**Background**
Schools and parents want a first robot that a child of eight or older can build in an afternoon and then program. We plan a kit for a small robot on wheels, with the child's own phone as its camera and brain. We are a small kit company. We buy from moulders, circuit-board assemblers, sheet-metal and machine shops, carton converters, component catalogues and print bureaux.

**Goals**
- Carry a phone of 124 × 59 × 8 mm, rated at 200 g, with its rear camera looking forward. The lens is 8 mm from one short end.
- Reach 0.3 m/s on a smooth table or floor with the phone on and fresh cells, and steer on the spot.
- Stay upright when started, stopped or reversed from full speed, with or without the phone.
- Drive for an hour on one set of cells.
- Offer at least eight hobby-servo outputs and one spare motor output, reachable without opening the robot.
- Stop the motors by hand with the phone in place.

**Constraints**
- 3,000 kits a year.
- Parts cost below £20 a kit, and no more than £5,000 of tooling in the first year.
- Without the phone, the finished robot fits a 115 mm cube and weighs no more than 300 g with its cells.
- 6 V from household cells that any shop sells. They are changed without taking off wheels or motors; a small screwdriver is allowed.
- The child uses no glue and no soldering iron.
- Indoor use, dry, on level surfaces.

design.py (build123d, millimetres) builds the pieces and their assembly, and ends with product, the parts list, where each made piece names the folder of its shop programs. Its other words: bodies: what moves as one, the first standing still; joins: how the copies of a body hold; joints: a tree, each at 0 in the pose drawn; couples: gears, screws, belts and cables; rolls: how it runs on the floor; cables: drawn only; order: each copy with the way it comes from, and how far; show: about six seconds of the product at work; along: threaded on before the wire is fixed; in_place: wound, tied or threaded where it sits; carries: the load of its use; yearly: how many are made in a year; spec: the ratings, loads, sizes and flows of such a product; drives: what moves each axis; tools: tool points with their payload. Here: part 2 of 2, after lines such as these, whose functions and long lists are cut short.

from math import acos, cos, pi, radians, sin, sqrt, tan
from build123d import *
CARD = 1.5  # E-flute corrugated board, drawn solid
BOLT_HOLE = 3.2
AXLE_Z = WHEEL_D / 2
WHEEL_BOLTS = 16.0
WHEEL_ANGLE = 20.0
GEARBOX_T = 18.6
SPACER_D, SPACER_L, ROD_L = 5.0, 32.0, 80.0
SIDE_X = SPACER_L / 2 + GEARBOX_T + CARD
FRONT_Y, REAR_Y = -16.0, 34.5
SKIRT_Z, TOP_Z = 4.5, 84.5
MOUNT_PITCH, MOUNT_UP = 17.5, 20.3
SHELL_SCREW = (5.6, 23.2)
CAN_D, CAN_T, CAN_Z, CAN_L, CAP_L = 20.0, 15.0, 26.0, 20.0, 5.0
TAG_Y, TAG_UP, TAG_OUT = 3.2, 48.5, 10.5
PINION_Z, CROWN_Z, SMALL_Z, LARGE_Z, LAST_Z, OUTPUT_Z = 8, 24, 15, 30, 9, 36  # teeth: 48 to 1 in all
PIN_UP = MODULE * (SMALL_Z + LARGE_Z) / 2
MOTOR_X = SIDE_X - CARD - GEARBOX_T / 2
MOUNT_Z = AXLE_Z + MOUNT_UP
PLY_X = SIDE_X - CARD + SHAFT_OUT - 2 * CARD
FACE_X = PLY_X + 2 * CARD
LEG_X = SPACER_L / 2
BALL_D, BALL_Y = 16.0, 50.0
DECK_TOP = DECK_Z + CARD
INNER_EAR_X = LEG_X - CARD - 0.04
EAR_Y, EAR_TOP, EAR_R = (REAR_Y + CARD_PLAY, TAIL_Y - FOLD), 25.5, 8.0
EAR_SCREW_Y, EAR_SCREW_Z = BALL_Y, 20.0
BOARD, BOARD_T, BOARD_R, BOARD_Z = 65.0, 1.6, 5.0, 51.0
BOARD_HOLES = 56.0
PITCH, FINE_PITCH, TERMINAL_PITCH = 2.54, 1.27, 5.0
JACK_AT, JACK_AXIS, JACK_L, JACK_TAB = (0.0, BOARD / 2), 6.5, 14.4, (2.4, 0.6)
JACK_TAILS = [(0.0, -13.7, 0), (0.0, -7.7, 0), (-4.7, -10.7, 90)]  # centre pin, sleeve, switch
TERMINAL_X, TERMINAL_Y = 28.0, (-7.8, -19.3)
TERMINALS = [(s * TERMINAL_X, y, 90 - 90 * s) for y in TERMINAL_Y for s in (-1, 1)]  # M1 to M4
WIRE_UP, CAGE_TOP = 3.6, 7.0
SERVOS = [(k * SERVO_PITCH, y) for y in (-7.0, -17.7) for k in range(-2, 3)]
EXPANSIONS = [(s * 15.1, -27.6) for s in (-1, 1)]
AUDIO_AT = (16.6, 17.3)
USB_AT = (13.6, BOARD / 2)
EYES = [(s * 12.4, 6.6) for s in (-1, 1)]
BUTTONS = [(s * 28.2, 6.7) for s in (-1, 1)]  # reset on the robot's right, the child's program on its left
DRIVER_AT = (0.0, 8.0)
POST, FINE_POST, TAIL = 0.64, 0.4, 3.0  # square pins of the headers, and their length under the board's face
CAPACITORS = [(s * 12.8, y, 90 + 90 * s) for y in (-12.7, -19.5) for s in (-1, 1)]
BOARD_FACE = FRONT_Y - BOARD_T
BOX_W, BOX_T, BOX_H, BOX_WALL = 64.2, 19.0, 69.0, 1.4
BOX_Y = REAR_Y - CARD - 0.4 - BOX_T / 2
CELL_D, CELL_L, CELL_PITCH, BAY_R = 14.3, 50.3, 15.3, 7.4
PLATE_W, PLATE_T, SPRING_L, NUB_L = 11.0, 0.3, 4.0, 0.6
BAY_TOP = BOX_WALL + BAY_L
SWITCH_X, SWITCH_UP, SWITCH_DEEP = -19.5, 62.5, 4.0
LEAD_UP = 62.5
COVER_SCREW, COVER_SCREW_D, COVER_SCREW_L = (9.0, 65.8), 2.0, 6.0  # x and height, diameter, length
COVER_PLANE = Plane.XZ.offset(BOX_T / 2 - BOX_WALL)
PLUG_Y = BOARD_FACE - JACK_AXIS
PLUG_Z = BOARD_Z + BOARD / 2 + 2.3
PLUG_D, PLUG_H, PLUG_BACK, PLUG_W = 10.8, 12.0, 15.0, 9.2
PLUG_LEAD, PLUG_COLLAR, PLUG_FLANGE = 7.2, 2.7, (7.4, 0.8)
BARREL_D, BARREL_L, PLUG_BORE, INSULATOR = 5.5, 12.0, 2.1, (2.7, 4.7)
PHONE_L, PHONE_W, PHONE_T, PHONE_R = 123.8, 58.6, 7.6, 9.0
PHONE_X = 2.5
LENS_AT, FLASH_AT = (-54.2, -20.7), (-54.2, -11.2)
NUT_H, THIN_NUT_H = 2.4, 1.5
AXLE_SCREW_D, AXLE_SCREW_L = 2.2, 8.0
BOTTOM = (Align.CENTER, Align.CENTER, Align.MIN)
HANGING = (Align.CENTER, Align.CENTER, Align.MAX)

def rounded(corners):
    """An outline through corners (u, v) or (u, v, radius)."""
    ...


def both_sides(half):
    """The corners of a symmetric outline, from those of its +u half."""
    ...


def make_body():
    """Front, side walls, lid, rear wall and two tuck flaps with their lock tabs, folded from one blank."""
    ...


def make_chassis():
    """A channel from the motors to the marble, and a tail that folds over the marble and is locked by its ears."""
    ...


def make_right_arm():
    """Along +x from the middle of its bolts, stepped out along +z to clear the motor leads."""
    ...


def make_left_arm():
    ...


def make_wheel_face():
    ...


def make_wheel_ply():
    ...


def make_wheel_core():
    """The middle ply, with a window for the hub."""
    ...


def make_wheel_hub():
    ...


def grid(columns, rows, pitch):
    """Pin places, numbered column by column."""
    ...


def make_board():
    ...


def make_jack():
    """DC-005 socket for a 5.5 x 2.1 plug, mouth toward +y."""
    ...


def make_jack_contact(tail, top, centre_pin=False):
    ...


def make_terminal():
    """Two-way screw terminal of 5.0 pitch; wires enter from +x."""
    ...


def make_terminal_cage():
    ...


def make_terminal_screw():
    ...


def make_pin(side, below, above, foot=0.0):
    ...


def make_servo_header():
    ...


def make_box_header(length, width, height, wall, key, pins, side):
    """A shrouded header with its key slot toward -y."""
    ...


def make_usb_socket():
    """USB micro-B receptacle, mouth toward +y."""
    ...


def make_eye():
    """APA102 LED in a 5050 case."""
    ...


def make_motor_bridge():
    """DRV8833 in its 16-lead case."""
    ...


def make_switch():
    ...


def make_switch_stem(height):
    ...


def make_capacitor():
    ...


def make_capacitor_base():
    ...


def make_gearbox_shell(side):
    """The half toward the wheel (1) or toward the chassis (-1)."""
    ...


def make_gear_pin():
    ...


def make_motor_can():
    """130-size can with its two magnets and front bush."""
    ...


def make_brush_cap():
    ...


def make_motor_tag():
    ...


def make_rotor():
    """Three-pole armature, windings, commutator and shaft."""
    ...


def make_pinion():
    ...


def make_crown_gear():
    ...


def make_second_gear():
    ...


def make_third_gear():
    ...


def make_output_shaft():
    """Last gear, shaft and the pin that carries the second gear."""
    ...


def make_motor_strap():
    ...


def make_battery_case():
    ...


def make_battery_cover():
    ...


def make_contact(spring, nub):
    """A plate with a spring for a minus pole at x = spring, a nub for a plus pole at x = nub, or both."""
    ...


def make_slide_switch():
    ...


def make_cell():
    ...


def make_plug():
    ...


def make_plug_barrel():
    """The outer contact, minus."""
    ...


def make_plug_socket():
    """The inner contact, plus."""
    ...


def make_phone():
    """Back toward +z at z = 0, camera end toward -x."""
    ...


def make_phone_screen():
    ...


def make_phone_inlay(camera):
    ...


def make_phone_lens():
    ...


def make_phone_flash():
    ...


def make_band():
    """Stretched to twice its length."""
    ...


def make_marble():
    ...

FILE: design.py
# ---------------------------------------------------------------- screws and nuts


def make_screw(d, length, head_d, head_h, tip=0.35):
    """Pan head with a cross recess."""
    with BuildPart() as screw:
        with BuildSketch(Plane.XZ):
            with BuildLine():
                Polyline((0, head_h), (0, -length), (max(d / 2 - tip, 0.2), -length), (d / 2, tip - length), (d / 2, 0), (head_d / 2, 0), (head_d / 2, 0.42 * head_h))
                RadiusArc((head_d / 2, 0.42 * head_h), (0.2 * head_d, head_h), -0.42 * head_d)
                Line((0.2 * head_d, head_h), (0, head_h))
            make_face()
        revolve(axis=Axis.Z)
        for plane in (Plane.XZ, Plane.YZ):
            extrude(plane * rounded(both_sides([(0.08 * head_d, 0.3 * head_h), (0.3 * head_d, head_h)])), 0.065 * head_d, both=True, mode=Mode.SUBTRACT)
    return screw.part


def make_axle_screw():
    """Tapping screw with a washer head."""
    with BuildPart() as screw:
        with Locations((0, 0, 0.5)):
            add(make_screw(AXLE_SCREW_D, AXLE_SCREW_L + 0.5, 3.8, 1.4, 1.7))
        Cylinder(5.2 / 2, 0.5, align=BOTTOM)
    return screw.part


def make_motor_bolt():
    with BuildPart() as rod:
        Cylinder(1.5, ROD_L, align=HANGING)
        chamfer(rod.edges().filter_by(GeomType.CIRCLE), 0.35)
    return rod.part


def make_motor_spacer():
    with BuildPart() as spacer:
        Cylinder(SPACER_D / 2, SPACER_L)
        Hole(BOLT_HOLE / 2)
        chamfer(spacer.edges().filter_by(GeomType.CIRCLE).group_by(Edge.length)[-1], 0.3)
    return spacer.part


def make_nut(height):
    with BuildPart() as nut:
        with BuildSketch():
            RegularPolygon(5.5 / 2, 6, major_radius=False)
        extrude(amount=height)
        revolve(Plane.XZ * rounded([(1.5, 0), (2.7, 0), (3.3, 0.35), (3.3, height - 0.35), (2.7, height), (1.5, height)]), Axis.Z, mode=Mode.INTERSECT)
    return nut.part


# ---------------------------------------------------------------- places; side -1 is the robot's right

SIDES = (-1, 1)
BOARD_PLACE = Location(Plane.XZ.offset(-FRONT_Y)) * Pos(0, BOARD_Z)
BOX_PLACE = Pos(0, BOX_Y, DECK_TOP)
PHONE_PLACE = Location(Plane.XZ.offset(-REAR_Y)) * Pos(PHONE_X, EAR_TOP + PHONE_W / 2)
ACROSS = Location(Plane.YZ)
CELL_X = [(k - 1.5) * CELL_PITCH for k in range(4)]
BOARD_SCREWS = grid(2, 2, BOARD_HOLES)
MOUNT_Y = [e * MOUNT_PITCH / 2 for e in SIDES]


def on_board(x, y, turn=0):
    return BOARD_PLACE * Location((x, y, BOARD_T), (0, 0, turn))


def outward(side, x, y, z):
    """A place whose z points away from the robot's middle."""
    return Location(Plane((side * x, y, z), x_dir=(0, side, 0), z_dir=(side, 0, 0)))


def motor_place(side):
    return Location((side * MOTOR_X, 0, AXLE_Z), (0, 0, 90 - 90 * side))


def wheel_place(side, x):
    return outward(side, x, 0, AXLE_Z) * Rot(0, 0, side * WHEEL_ANGLE)


if __name__ == "__main__":
    wheel_face, wheel_core, wheel_hub, wheel_ply = make_wheel_face(), make_wheel_core(), make_wheel_hub(), make_wheel_ply()
    nut, thin_nut, short_screw, screw = make_nut(NUT_H), make_nut(THIN_NUT_H), make_screw(3, 5, 5.6, 2.4), make_screw(3, 8, 5.6, 2.4)
    motor_bolt, spacer, axle_screw, shell_screw = make_motor_bolt(), make_motor_spacer(), make_axle_screw(), make_screw(1.8, 13, 3.4, 1.4)
    outer_shell, inner_shell, gear_pin, strap = make_gearbox_shell(1), make_gearbox_shell(-1), make_gear_pin(), make_motor_strap()
    can, brush_cap, tag, rotor, pinion = make_motor_can(), make_brush_cap(), make_motor_tag(), make_rotor(), make_pinion()
    crown_gear, second_gear, third_gear, output_shaft = make_crown_gear(), make_second_gear(), make_third_gear(), make_output_shaft()
    terminal, cage, terminal_screw = make_terminal(), make_terminal_cage(), make_terminal_screw()
    servo_header, servo_pin, audio_pin = make_servo_header(), make_pin(POST, TAIL, 8.5), make_pin(FINE_POST, 0, 4.6, 1.8)
    expansion, expansion_pin = make_box_header(15.2, 8.8, 9, 1.1, 4.4, grid(3, 2, PITCH), POST), make_pin(POST, TAIL, 8)
    eye, switch, stem, capacitor, capacitor_base = make_eye(), make_switch(), make_switch_stem(3), make_capacitor(), make_capacitor_base()
    cell, bridge = make_cell(), make_contact(-CELL_PITCH / 2, CELL_PITCH / 2)
    poles = [(on_board(*t) * Pos(*p), t[1] == TERMINAL_Y[0]) for t in TERMINALS for p in grid(1, 2, TERMINAL_PITCH)]
    minus_z, plus_z = BOX_WALL + PLATE_T + SPRING_L, BAY_TOP - PLATE_T - SPRING_L
    assembly = Compound(children=[
        Location() * make_body(),  # Body-1
        Location() * make_chassis(),  # Chassis-1
        outward(-1, SIDE_X, 0, MOUNT_Z) * make_right_arm(),  # Right arm-1
        outward(1, SIDE_X, 0, MOUNT_Z) * Rot(0, 0, 180) * make_left_arm(),  # Left arm-1
        *[wheel_place(s, FACE_X) * wheel_face for s in SIDES],  # Wheel face
        *[wheel_place(s, PLY_X + CARD) * wheel_core for s in SIDES],  # Wheel core
        *[wheel_place(s, PLY_X + CARD) * wheel_hub for s in SIDES],  # Wheel hub
        *[wheel_place(s, PLY_X) * wheel_ply for s in SIDES],  # Wheel ply
        *[wheel_place(s, PLY_X) * Pos(e * WHEEL_BOLTS / 2, 0) * Rot(180, 0, 0) * screw for s in SIDES for e in SIDES],  # Wheel bolt
        *[wheel_place(s, FACE_X + CARD) * Pos(e * WHEEL_BOLTS / 2, 0) * nut for s in SIDES for e in SIDES],  # Wheel nut
        *[wheel_place(s, FACE_X + CARD) * axle_screw for s in SIDES],  # Axle screw
        *[outward(1, ROD_L / 2, y, MOUNT_Z) * motor_bolt for y in MOUNT_Y],  # Motor bolt
        *[outward(1, 0, y, MOUNT_Z) * spacer for y in MOUNT_Y],  # Motor spacer
        *[outward(s, SIDE_X + CARD, y, MOUNT_Z) * Rot(0, 0, 30) * nut for s in SIDES for y in MOUNT_Y],  # Motor nut
        *[outward(s, LEG_X, EAR_SCREW_Y, EAR_SCREW_Z) * screw for s in SIDES],  # Ear screw
        *[outward(s, INNER_EAR_X - CARD - NUT_H, EAR_SCREW_Y, EAR_SCREW_Z) * nut for s in SIDES],  # Ear nut
        Pos(0, BALL_Y, BALL_D / 2) * make_marble(),  # Marble-1
        *[motor_place(s) * outer_shell for s in SIDES],  # Outer gearbox shell
        *[motor_place(s) * inner_shell for s in SIDES],  # Inner gearbox shell
        *[motor_place(s) * ACROSS * Pos(e * SHELL_SCREW[0], SHELL_SCREW[1], GEARBOX_T / 2 - 1.8) * shell_screw for s in SIDES for e in SIDES],  # Gearbox screw
        *[motor_place(s) * ACROSS * Pos(0, PIN_UP) * gear_pin for s in SIDES],  # Gear pin
        *[motor_place(s) * strap for s in SIDES],  # Motor strap
        *[motor_place(s) * Pos(0, 0, CAN_Z) * can for s in SIDES],  # Motor can
        *[motor_place(s) * Pos(0, 0, CAN_Z + CAN_L) * brush_cap for s in SIDES],  # Brush cap
        *[motor_place(s) * Pos(-(TAG_OUT + CAN_T / 2) / 2, e * TAG_Y, TAG_UP) * tag for s in SIDES for e in SIDES],  # Motor tag
        *[motor_place(s) * Pos(0, 0, CAN_Z) * rotor for s in SIDES],  # Rotor
        *[motor_place(s) * Pos(0, 0, CAN_Z - 9.5) * pinion for s in SIDES],  # Pinion
        *[motor_place(s) * ACROSS * Pos(0, PIN_UP) * crown_gear for s in SIDES],  # Crown gear
        *[motor_place(s) * ACROSS * second_gear for s in SIDES],  # Second gear
        *[motor_place(s) * ACROSS * Pos(0, PIN_UP) * third_gear for s in SIDES],  # Third gear
        *[wheel_place(s, MOTOR_X) * output_shaft for s in SIDES],  # Output shaft
        BOARD_PLACE * make_board(),  # Board-1
        *[on_board(*at, 20) * short_screw for at in BOARD_SCREWS],  # Board screw
        *[BOARD_PLACE * Pos(*at, -CARD - THIN_NUT_H) * thin_nut for at in BOARD_SCREWS],  # Board nut
        on_board(*JACK_AT) * make_jack(),  # Jack-1
        on_board(*JACK_AT) * make_jack_contact(JACK_TAILS[0], JACK_AXIS + 2, True),  # Jack pin-1
        on_board(*JACK_AT) * make_jack_contact(JACK_TAILS[1], JACK_AXIS - BARREL_D / 2),  # Jack spring-1
        on_board(*JACK_AT) * make_jack_contact(JACK_TAILS[2], 5),  # Jack switch-1
        *[on_board(*t) * terminal for t in TERMINALS],  # Terminal
        *[place * cage for place, _ in poles],  # Terminal cage
        *[place * Location((0, 0, 8.8 if wired else 9.9), (0, 0, 50)) * terminal_screw for place, wired in poles],  # Terminal screw
        *[on_board(*at) * servo_header for at in SERVOS],  # Servo header
        *[on_board(*at) * Pos(*p) * servo_pin for at in SERVOS for p in grid(1, 3, PITCH)],  # Servo pin
        *[on_board(*at) * expansion for at in EXPANSIONS],  # Expansion header
        *[on_board(*at) * Pos(*p) * expansion_pin for at in EXPANSIONS for p in grid(3, 2, PITCH)],  # Expansion pin
        on_board(*AUDIO_AT, 180) * make_box_header(13.8, 5, 5.4, 0.7, 2.4, grid(6, 2, FINE_PITCH), FINE_POST),  # Audio header-1
        *[on_board(*AUDIO_AT, 180) * Location((x, y, 0), (0, 0, 180 * (y < 0))) * audio_pin for x, y in grid(6, 2, FINE_PITCH)],  # Audio pin
        on_board(*USB_AT) * make_usb_socket(),  # USB socket-1
        *[on_board(*at) * eye for at in EYES],  # Eye
        *[on_board(*at) * switch for at in BUTTONS],  # Button
        *[on_board(*at) * stem for at in BUTTONS],  # Button stem
        on_board(*DRIVER_AT) * make_motor_bridge(),  # Motor bridge-1
        *[on_board(*at) * capacitor for at in CAPACITORS],  # Capacitor
        *[on_board(*at) * capacitor_base for at in CAPACITORS],  # Capacitor base
        BOX_PLACE * make_battery_case(),  # Battery case-1
        BOX_PLACE * make_battery_cover(),  # Battery cover-1
        BOX_PLACE * Location(COVER_PLANE) * Pos(*COVER_SCREW, BOX_WALL) * make_screw(COVER_SCREW_D, COVER_SCREW_L, 3.6, 1.3),  # Cover screw-1
        *[BOX_PLACE * Pos(s * CELL_PITCH, 0, BOX_WALL) * bridge for s in SIDES],  # Bridge contact
        BOX_PLACE * Location((0, 0, BAY_TOP), (180, 0, 0)) * bridge,  # Bridge contact-3
        BOX_PLACE * Location((CELL_X[0], 0, BAY_TOP), (180, 0, 0)) * make_contact(None, 0),  # Plus contact-1
        BOX_PLACE * Location((CELL_X[3], 0, BAY_TOP), (180, 0, 0)) * make_contact(0, None),  # Minus contact-1
        BOX_PLACE * Pos(SWITCH_X, BAY_R, SWITCH_UP) * make_slide_switch(),  # Power switch-1
        *[BOX_PLACE * (Location((x, 0, plus_z), (180, 0, 0)) if k % 2 else Pos(x, 0, minus_z)) * cell for k, x in enumerate(CELL_X)],  # Cell
        Pos(0, PLUG_Y, PLUG_Z) * make_plug(),  # Plug-1
        Pos(0, PLUG_Y, PLUG_Z) * make_plug_barrel(),  # Plug barrel-1
        Pos(0, PLUG_Y, PLUG_Z) * make_plug_socket(),  # Plug socket-1
        PHONE_PLACE * make_phone(),  # Phone-1
        PHONE_PLACE * Pos(0, 0, -PHONE_T) * make_phone_screen(),  # Phone screen-1
        PHONE_PLACE * make_phone_inlay(True),  # Phone top glass-1
        PHONE_PLACE * Rot(0, 0, 180) * make_phone_inlay(False),  # Phone bottom glass-1
        PHONE_PLACE * Pos(*LENS_AT) * make_phone_lens(),  # Phone lens-1
        PHONE_PLACE * Pos(*FLASH_AT) * make_phone_flash(),  # Phone flash-1
        Location() * make_band(),  # Band-1
    ])


# ---------------------------------------------------------------- product


def copies(name, *numbers):
    return [f"{name}-{n}" for n in numbers or (1,)]


def each(names, *numbers):
    return [copy for name in names for copy in copies(name, *numbers)]


def unit(name, parts, **words):
    """The parts of one bought unit: piece name to (material, finish, grams)."""
    return {piece: {"bought": name, "material": material, "finish": finish, "grams": grams, **words} for piece, (material, finish, grams) in parts.items()}


def thread(male, d, pitch, start, end):
    return [{"male": male, "d": d, "pitch": pitch, "from": list(start), "to": list(end)}]


def lead(d, colour, points):
    ends = [points[0], *points, points[-1]]
    return {"d": d, "finish": f"{colour} plastic", "through": [["frame", list(p), list((Vector(ends[k + 2]) - Vector(ends[k])).normalized())] for k, p in enumerate(points)]}


def motor_lead(side, red):
    """From the motor's tag, down to the chassis floor, through the leg's notch, out at the front corner and up into the terminal."""
    tag_y, pole_y = (-TAG_Y if red else TAG_Y), BOARD_FACE - WIRE_UP
    pole_z = BOARD_Z + TERMINAL_Y[0] + (-1 if red else 1) * TERMINAL_PITCH / 2
    inside = [(MOTOR_X - TAG_OUT + 0.5, tag_y, AXLE_Z + TAG_UP), (10, tag_y, 64), (6, tag_y, 50), (5, tag_y, 28)]
    if red:
        outside = [(5.5, -7, 15), (9, -11, 8), (15.2, -12.2, 5.6), (21, -13, 4.1), (25.3, -15.2, 4.4), (28.6, -19, 7.2), (30.5, -20.3, 12.5), (34.5, -20, 22), (36.5, -20.7, 31), (35.7, pole_y, pole_z - 2), (31.5, pole_y, pole_z)]
    else:
        outside = [(5.5, -2, 16), (9, -7.5, 9), (15.2, -10, 7.3), (21, -11.3, 6.9), (24.8, -13.6, 7.5), (26.2, -16.8, 9.4), (30.5, -18.3, 15.5), (34, -18, 24), (35.7, -18, 33), (36.1, -19, 40), (35.3, pole_y, pole_z - 0.8), (31.5, pole_y, pole_z)]
    return lead(1.7, "red" if red else "black", [(side * x, y, z) for x, y, z in inside + outside + [(TERMINAL_X, pole_y, pole_z)]])


def battery_lead(side, start):
    """Out of the box, in a loop of slack between the motors, up through the lid and into the plug, which is moulded on."""
    x, z, back = side * 0.7, DECK_TOP + LEAD_UP, PLUG_Y + PLUG_BACK + PLUG_COLLAR
    way = [(side * 4, BOX_Y - 5, z), (x, BOX_Y - BOX_T / 2, z), (x, 8, z - 6), (x, 7.5, z - 20), (x, 0, z - 27), (x, -7.5, z - 20), (x, -6, z - 8), (x, 0, z + 1), (x, 1.5, TOP_Z + 2), (x, -1.5, PLUG_Z + PLUG_LEAD - 1.5), (x, back, PLUG_Z + PLUG_LEAD), (x, back - 1, PLUG_Z + PLUG_LEAD)]
    return lead(1.4, "red" if side < 0 else "black", start + way)


KRAFT = "#c39668 card"
WHEELS = {"right": 1, "left": 2}
GEARMOTOR = unit("TT gearmotor 3-6 V, 130 motor on a 48:1 gearbox, single shaft, with leads", {
    "Outer gearbox shell": ("ABS", "#f0c419 plastic", 3.6), "Inner gearbox shell": ("ABS", "#f0c419 plastic", 3.6), "Gearbox screw": ("mild steel S235", "zinc steel", 0.3),
    "Gear pin": ("steel C45", "steel", 0.4), "Motor strap": ("PVC", "clear", 0.4), "Motor can": ("steel DC01", "zinc steel", 10.5), "Brush cap": ("PA6", "white plastic", 1),
    "Motor tag": ("brass C260", "brass", 0.014), "Rotor": ("copper", "copper", 6), "Pinion": ("acetal (POM)", "white plastic", 0.1), "Crown gear": ("acetal (POM)", "white plastic", 0.5),
    "Second gear": ("acetal (POM)", "white plastic", 0.8), "Third gear": ("acetal (POM)", "white plastic", 0.5), "Output shaft": ("acetal (POM)", "white plastic", 1.4)})
BATTERY_BOX = unit("battery box 4 x AA 6 V with cover and switch", {
    "Battery case": ("ABS", "black plastic", 15), "Battery cover": ("ABS", "black plastic", 6), "Bridge contact": ("spring steel", "nickel", 0.8),
    "Plus contact": ("spring steel", "nickel", 0.3), "Minus contact": ("spring steel", "nickel", 0.5), "Power switch": ("PA6", "dark grey plastic", 0.5),
    "Cover screw": ("mild steel S235", "nickel", 0.15)})
PHONE = unit("smartphone 123.8 x 58.6 x 7.6 with its own battery", {
    "Phone": ("aluminium 6061-T6", "#9c9ca2 paint", 100), "Phone screen": ("glass", "#08080a plastic", 10), "Phone top glass": ("glass", "#08080a plastic", 0.9),
    "Phone bottom glass": ("glass", "#08080a plastic", 0.9), "Phone lens": ("glass", "#1c2238 plastic", 0.1), "Phone flash": ("PC", "#f2e6cf plastic", 0.01)}, prop=True)
ON_BOARD = {
    **unit("DC jack 5.5 x 2.1, DC-005, 5 A", {"Jack": ("PBT-GF30", "black plastic", 1), "Jack pin": ("brass C260", "nickel", 0.45),
                                              "Jack spring": ("phosphor bronze", "nickel", 0.08), "Jack switch": ("brass C260", "nickel", 0.1)}),
    **unit("screw terminal 2-way 5.0 mm, 10 A", {"Terminal": ("PA6", "#1793dc plastic", 0.6), "Terminal cage": ("brass C260", "nickel", 0.35), "Terminal screw": ("mild steel S235", "zinc steel", 0.2)}),
    **unit("pin header 1 x 3, 2.54 mm", {"Servo header": ("PBT-GF30", "black plastic", 0.06), "Servo pin": ("brass C260", "nickel", 0.04)}),
    **unit("box header 2 x 3, 2.54 mm", {"Expansion header": ("PBT-GF30", "black plastic", 0.9), "Expansion pin": ("brass C260", "brass", 0.037)}),
    **unit("box header 2 x 6, 1.27 mm, surface mount", {"Audio header": ("PBT-GF30", "black plastic", 0.3), "Audio pin": ("brass C260", "brass", 0.006)}),
    **unit("USB micro-B socket", {"USB socket": ("stainless steel 304", "nickel", 0.3)}),
    **unit("RGB LED APA102C 5050, 60 mA", {"Eye": ("PA6", "white plastic", 0.1)}),
    **unit("tactile switch 5.1 x 5.1 x 3", {"Button": ("stainless steel 304", "nickel", 0.08), "Button stem": ("brass C260", "brass", 0.04)}),
    **unit("dual motor bridge DRV8833 with current limit, 1.5 A a motor", {"Motor bridge": ("FR4", "black plastic", 0.06)}),
    **unit("electrolytic capacitor 100 uF 16 V, 6.3 x 5.4", {"Capacitor": ("aluminium 1050-H14", "aluminium", 0.25), "Capacitor base": ("PA6", "black plastic", 0.05)}),
}
ON_BOARD["Terminal cage"]["threads"] = thread(False, 2.5, 0.45, (0, 0, CAGE_TOP), (0, 0, 5))
ON_BOARD["Terminal screw"]["threads"] = thread(True, 2.5, 0.45, (0, 0, -1.6), (0, 0, -4.4))
BATTERY_BOX["Battery case"]["threads"] = thread(False, COVER_SCREW_D, 0.4, *(COVER_PLANE.from_local_coords((*COVER_SCREW, -deep)) for deep in (0, COVER_SCREW_L)))
BATTERY_BOX["Cover screw"]["threads"] = thread(True, COVER_SCREW_D, 0.4, (0, 0, 0), (0, 0, -COVER_SCREW_L))
SOLDERED = [  # each part of the board as its copies; the first stands on the board
    each(["Jack", "Jack pin", "Jack spring", "Jack switch"]), copies("USB socket"), copies("Motor bridge"),
    *[copies("Terminal", n) + each(["Terminal cage", "Terminal screw"], 2 * n - 1, 2 * n) for n in range(1, 5)],
    *[copies(f"{name} header", n + 1) + copies(f"{name} pin", *range(n * pins + 1, n * pins + pins + 1)) for name, count, pins in (("Servo", 10, 3), ("Expansion", 2, 6), ("Audio", 1, 12)) for n in range(count)],
    *[each(names, n) for names in (["Eye"], ["Button", "Button stem"]) for n in (1, 2)],
    *[each(["Capacitor base", "Capacitor"], n) for n in range(1, 5)],
]
LEADS = ("Jack pin", "Jack spring", "Jack switch", "Terminal cage", "Servo pin", "Expansion pin", "Audio pin")
TRAIN = [("third gear", "Third gear", PIN_UP), ("second gear", "Second gear", 0), ("crown gear", "Crown gear", PIN_UP)]


def gearmotor(n):
    return [copy for piece in GEARMOTOR for copy in (copies(piece, 2 * n - 1, 2 * n) if piece in ("Gearbox screw", "Motor tag") else copies(piece, n))]


def gear_couples(name, n):
    stages = [("third gear", "wheel", -OUTPUT_Z / LAST_Z, "Third gear", "Output shaft"), ("second gear", "third gear", -LARGE_Z / SMALL_Z, "Second gear", "Third gear"),
              ("crown gear", "second gear", -LARGE_Z / SMALL_Z, "Crown gear", "Second gear"), ("rotor", "crown gear", SIDES[n - 1] * CROWN_Z / PINION_Z, "Pinion", "Crown gear")]
    return [{"follows": f"{name} {follower}", "drive": f"{name} {driver}", "ratio": ratio, "between": each(pair, n), "unit": True} for follower, driver, ratio, *pair in stages]


def wheel_steps(name, n):
    out = [SIDES[n - 1], 0, 0]
    return [
        {"group": f"{name} wheel", "steps": [
            {"put": copies("Wheel ply", n)},
            {"put": copies("Wheel bolt", 2 * n - 1, 2 * n), "from": [-out[0], 0, 0], "travel": 12},
            *[{"put": copies(piece, n), "from": out, "travel": 10} for piece in ("Wheel hub", "Wheel core", "Wheel face")],
            {"put": copies("Wheel nut", 2 * n - 1, 2 * n), "from": out, "travel": 10}]},
        {"put": [f"@{name} wheel"], "from": out, "travel": 20},
        {"put": copies("Axle screw", n), "from": out, "travel": 12}]


product = {
    "name": "Smartibot cardboard robot",
    "yearly": 3000,
    "pieces": {
        "Body": {"folder": "body", "material": "card", "finish": KRAFT},
        "Chassis": {"folder": "chassis", "material": "card", "finish": KRAFT},
        "Right arm": {"folder": "right_arm", "material": "card", "finish": KRAFT},
        "Left arm": {"folder": "left_arm", "material": "card", "finish": KRAFT},
        "Wheel face": {"folder": "wheel_face", "material": "card", "finish": KRAFT},
        "Wheel core": {"folder": "wheel_core", "material": "card", "finish": KRAFT},
        "Wheel ply": {"folder": "wheel_ply", "material": "card", "finish": KRAFT},
        "Wheel hub": {"folder": "wheel_hub", "material": "PET", "finish": "white plastic"},
        "Board": {"folder": "board", "material": "FR4", "finish": "#5a1f7d plastic"},
        **{name: {"bought": "ISO7045 M3x8"} for name in ("Wheel bolt", "Ear screw")},
        **{name: {"bought": "ISO4032 M3"} for name in ("Wheel nut", "Motor nut", "Ear nut")},
        "Board screw": {"bought": "ISO7045 M3x5"},
        "Board nut": {"bought": "ISO4035 M3"},
        "Motor bolt": {"bought": "ROD M3x80", "finish": "zinc steel"},
        "Motor spacer": {"bought": "round spacer for M3, 5 x 3.2 x 32", "material": "PA6", "finish": "white plastic", "grams": 0.4},
        "Axle screw": {"bought": "washer-head tapping screw 2.2 x 8", "material": "mild steel S235", "finish": "zinc steel", "grams": 0.35,
                       "threads": thread(True, AXLE_SCREW_D, -0.8, (0, 0, 0), (0, 0, -AXLE_SCREW_L))},
        "Cell": {"bought": "CELL AA", "grams": 23},
        "Marble": {"bought": "glass marble 16", "material": "glass", "finish": "#1535d0 plastic", "grams": 5.4},
        "Band": {"bought": "elastic band 100 x 3 x 1.3", "material": "rubber NR", "finish": "#ee9b1e plastic", "grams": 0.8},
        **unit("right-angle DC plug 5.5 x 2.1 on a 22 AWG twin lead, 5 A", {"Plug": ("PVC", "black plastic", 2), "Plug barrel": ("brass C260", "nickel", 0.8), "Plug socket": ("brass C260", "nickel", 0.2)}),
        **GEARMOTOR, **BATTERY_BOX, **ON_BOARD, **PHONE,
    },
    "bodies": {
        "frame": ["Body-1"],
        "marble": ["Marble-1"],
        **{f"{name} wheel": each(["Output shaft", "Wheel face", "Wheel core", "Wheel hub", "Wheel ply", "Axle screw"], n) + each(["Wheel bolt", "Wheel nut"], 2 * n - 1, 2 * n) for name, n in WHEELS.items()},
        **{f"{name} {gear}": copies(piece, n) for name, n in WHEELS.items() for gear, piece, _ in TRAIN},
        **{f"{name} rotor": each(["Rotor", "Pinion"], n) for name, n in WHEELS.items()},
    },
    "joins": [
        # Only a part's leads are soldered; its body, which they hold, is listed with them
        *[[copy, "Board-1", "solder"] for part in SOLDERED for copy in part if copy == part[0] or copy.startswith(LEADS)],
        *[[f"Wheel ply-{n}", f"Output shaft-{n}", "press"] for n in WHEELS.values()],
        *[[copy, "Body-1", "press"] for copy in copies("Outer gearbox shell", 1, 2)],
        *[[copy, "Chassis-1", "press"] for copy in copies("Motor spacer", 1, 2)],
        ["Plug socket-1", "Jack pin-1", "press"],  # sprung contacts grip the plug, and a hand pulls it out
        ["Band-1", "Plug-1", "tie"], ["Band-1", "Body-1", "tie"],  # the band has no knot; its own pull holds it
        ["Marble-1", "Chassis-1", "snap"],
    ],
    "joints": [
        *[{"name": f"{name} wheel", "type": "hinge", "on": "frame", "moves": f"{name} wheel", "at": [SIDES[n - 1] * (SIDE_X - 2), 0, AXLE_Z], "axis": [1, 0, 0]} for name, n in WHEELS.items()],
        *[{"name": f"{name} {gear}", "type": "hinge", "on": "frame", "moves": f"{name} {gear}", "at": [SIDES[n - 1] * MOTOR_X, 0, AXLE_Z + up], "axis": [1, 0, 0]} for name, n in WHEELS.items() for gear, _, up in TRAIN],
        *[{"name": f"{name} rotor", "type": "hinge", "on": "frame", "moves": f"{name} rotor", "at": [SIDES[n - 1] * MOTOR_X, 0, AXLE_Z + CAN_Z], "axis": [0, 0, 1]} for name, n in WHEELS.items()],
        # The marble turns without end every way, and also skids
        {"name": "caster", "type": "ball", "on": "frame", "moves": "marble", "at": [0, BALL_Y, BALL_D / 2], "axis": [1, 0, 0], "range": [-180, 180]},
    ],
    "couples": [couple for name, n in WHEELS.items() for couple in gear_couples(name, n)],
    "drives": [{"joint": f"{name} wheel", "by": each(["Motor can", "Rotor"], n), "rated": 0.025, "peak": 0.027, "speed": 1200, "brake": False} for name, n in WHEELS.items()],
    "tools": [{"on": "Chassis-1", "at": [0, REAR_Y + PHONE_T / 2, EAR_TOP], "payload_kg": 0.2}],
    "carries": [{"on": ["Chassis-1"], "newtons": 2}],
    "rolls": {"along": [0, -1, 0], "wheels": [[f"{name} wheel", f"Wheel face-{n}"] for name, n in WHEELS.items()] + [["caster.turn", "Marble-1"]]},

    # VBAT: four AA cells, 6 V, 0.7 A running and 1.2 A with both motors jammed; box switch, twin lead and plug (5 A), jack J1 (5 A), resettable fuse F1 (3.5 A hold), reverse guard Q1 (P-channel MOSFET, 12 A).
    # Stop: the reset button, near the face's edge on the robot's right, which the phone leaves free. It lets the bridges' inputs fall low, and the controller starts again with the motors off.
    # The box's switch, in the rear window, cuts the supply; it is worked before the phone goes on and after it comes off. USB feeds its own bridge only and can't charge the cells.
    # USB data: socket J2, TVS array U13 (TPD2EUSB30) against static discharge, bridge U8.
    # +3V3: MCP1703A regulator U2 (16 V in at most) on VBAT, 0.25 A; radio controller, servo chip, the USB bridge's outputs and the motor bridges' logic.
    # VEYE: LP2985 regulator U11 (16 V in at most) on VBAT, 5 V, 0.12 A; the two eyes and the buffer U12 that drives them.
    # Wheel motors, 1.5 A stalled: dual bridge U4 (DRV8833, 1.5 A a motor), which chops each motor at 0.5 A by its own 0.4 ohm sense resistor. Right motor: terminal M1, red and black lead. Left motor: terminal M2, red and black lead.
    # Spare outputs M3 and M4: a plain bridge each (MX620B, 1.2 A steady, 2.5 A peak, with a thermal cut-out).
    # The controller ramps each change of speed over 0.5 s, which keeps a reversal under the 0.25 g that tips the robot without its phone.
    # Camera: in the phone, on its own battery, linked by Bluetooth. There are no brakes, encoders or fans.
    "cables": [
        *[motor_lead(side, red) for side in SIDES for red in (True, False)],
        lead(1.4, "red", [(CELL_X[0], BOX_Y, DECK_TOP + BAY_TOP + 2), (CELL_X[0], BOX_Y + 0.7, DECK_TOP + SWITCH_UP - 1.5), (CELL_X[0], BOX_Y + BAY_R - SWITCH_DEEP, DECK_TOP + SWITCH_UP + 0.5)]),
        battery_lead(-1, [(SWITCH_X + 2, BOX_Y + BAY_R - SWITCH_DEEP, DECK_TOP + SWITCH_UP), (SWITCH_X + 7, BOX_Y - 1, DECK_TOP + SWITCH_UP)]),
        battery_lead(1, [(CELL_X[3], BOX_Y, DECK_TOP + BAY_TOP + 2), (CELL_X[3] - 5, BOX_Y, DECK_TOP + LEAD_UP - 0.5), (11, BOX_Y - 1, DECK_TOP + LEAD_UP)]),
    ],
    # The board goes on while the body is empty and its nuts can be held. The motors' pegs hold them in the side walls, and the body is lowered over the loaded chassis.
    "order": [
        {"put": ["Body-1"]},
        {"group": "board", "steps": [{"put": ["Board-1"]}, *[{"put": part, "from": [0, -1, 0], "travel": 20} for part in SOLDERED]]},
        {"put": ["@board"], "from": [0, -1, 0], "travel": 30},
        *[step for n in range(1, 5) for step in ({"put": copies("Board screw", n), "from": [0, -1, 0], "travel": 25},
                                                 {"put": copies("Board nut", n), "path": [[0, 12, 0], [0, 0, -90]]})],
        *[{"put": gearmotor(n), "path": [[-SIDES[n - 1] * 10, 0, 0], [0, 0, -80]]} for n in WHEELS.values()],
        {"group": "battery box", "steps": [
            {"put": each(["Battery case", "Plus contact", "Minus contact", "Power switch"]) + copies("Bridge contact", 1, 2, 3)},
            {"put": copies("Cell", 1, 2, 3, 4), "from": [0, -1, 0], "travel": 25},
            {"put": ["Battery cover-1"], "from": [0, -1, 0], "travel": 20},
            {"put": ["Cover screw-1"], "from": [0, -1, 0], "travel": 10}]},
        {"group": "chassis", "steps": [
            {"put": ["Chassis-1"]},
            {"put": ["Marble-1"], "from": [0, 0, -1], "travel": 20},
            {"put": copies("Ear screw", 1), "from": [-1, 0, 0], "travel": 12},
            {"put": copies("Ear screw", 2), "from": [1, 0, 0], "travel": 12},
            *[{"put": copies("Ear nut", n), "path": [[-SIDES[n - 1] * 6, 0, 0], [0, 0, 15]]} for n in (1, 2)],
            {"put": copies("Motor spacer", 1, 2), "from": [1, 0, 0], "travel": SPACER_L + 5},
            {"put": ["@battery box"], "from": [0, 0, 1], "travel": 40}]},
        {"put": ["@chassis"], "from": [0, 0, -1], "travel": 90},
        {"put": copies("Motor bolt", 1, 2), "from": [1, 0, 0], "travel": ROD_L + 10},
        *[step for name, n in WHEELS.items() for step in ({"put": copies(f"{name.title()} arm"), "from": [SIDES[n - 1], 0, 0], "travel": 20},
                                                          {"put": copies("Motor nut", 2 * n - 1, 2 * n), "from": [SIDES[n - 1], 0, 0], "travel": 15})],
        *[step for name, n in WHEELS.items() for step in wheel_steps(name, n)],
        {"put": each(["Plug", "Plug barrel", "Plug socket"]), "from": [0, 0, 1], "travel": 20},
        {"put": each(PHONE), "from": [0, 1, 0], "travel": 30},
        {"put": ["Band-1"], "in_place": "wound"},
    ],
    "show": [
        {"light": True, "seconds": 0.5},
        {"move": {"roll": 200}, "seconds": 2},
        {"move": {"roll": 80}, "seconds": 1.2},
        {"move": {"roll": 160}, "seconds": 0.8},
        {"move": {"roll": 0}, "seconds": 1.5},
    ],
    # The mass is an estimate, for the robot with its cells and without the phone that it carries.
    "spec": {"grams": 270, "volts": 6},
}
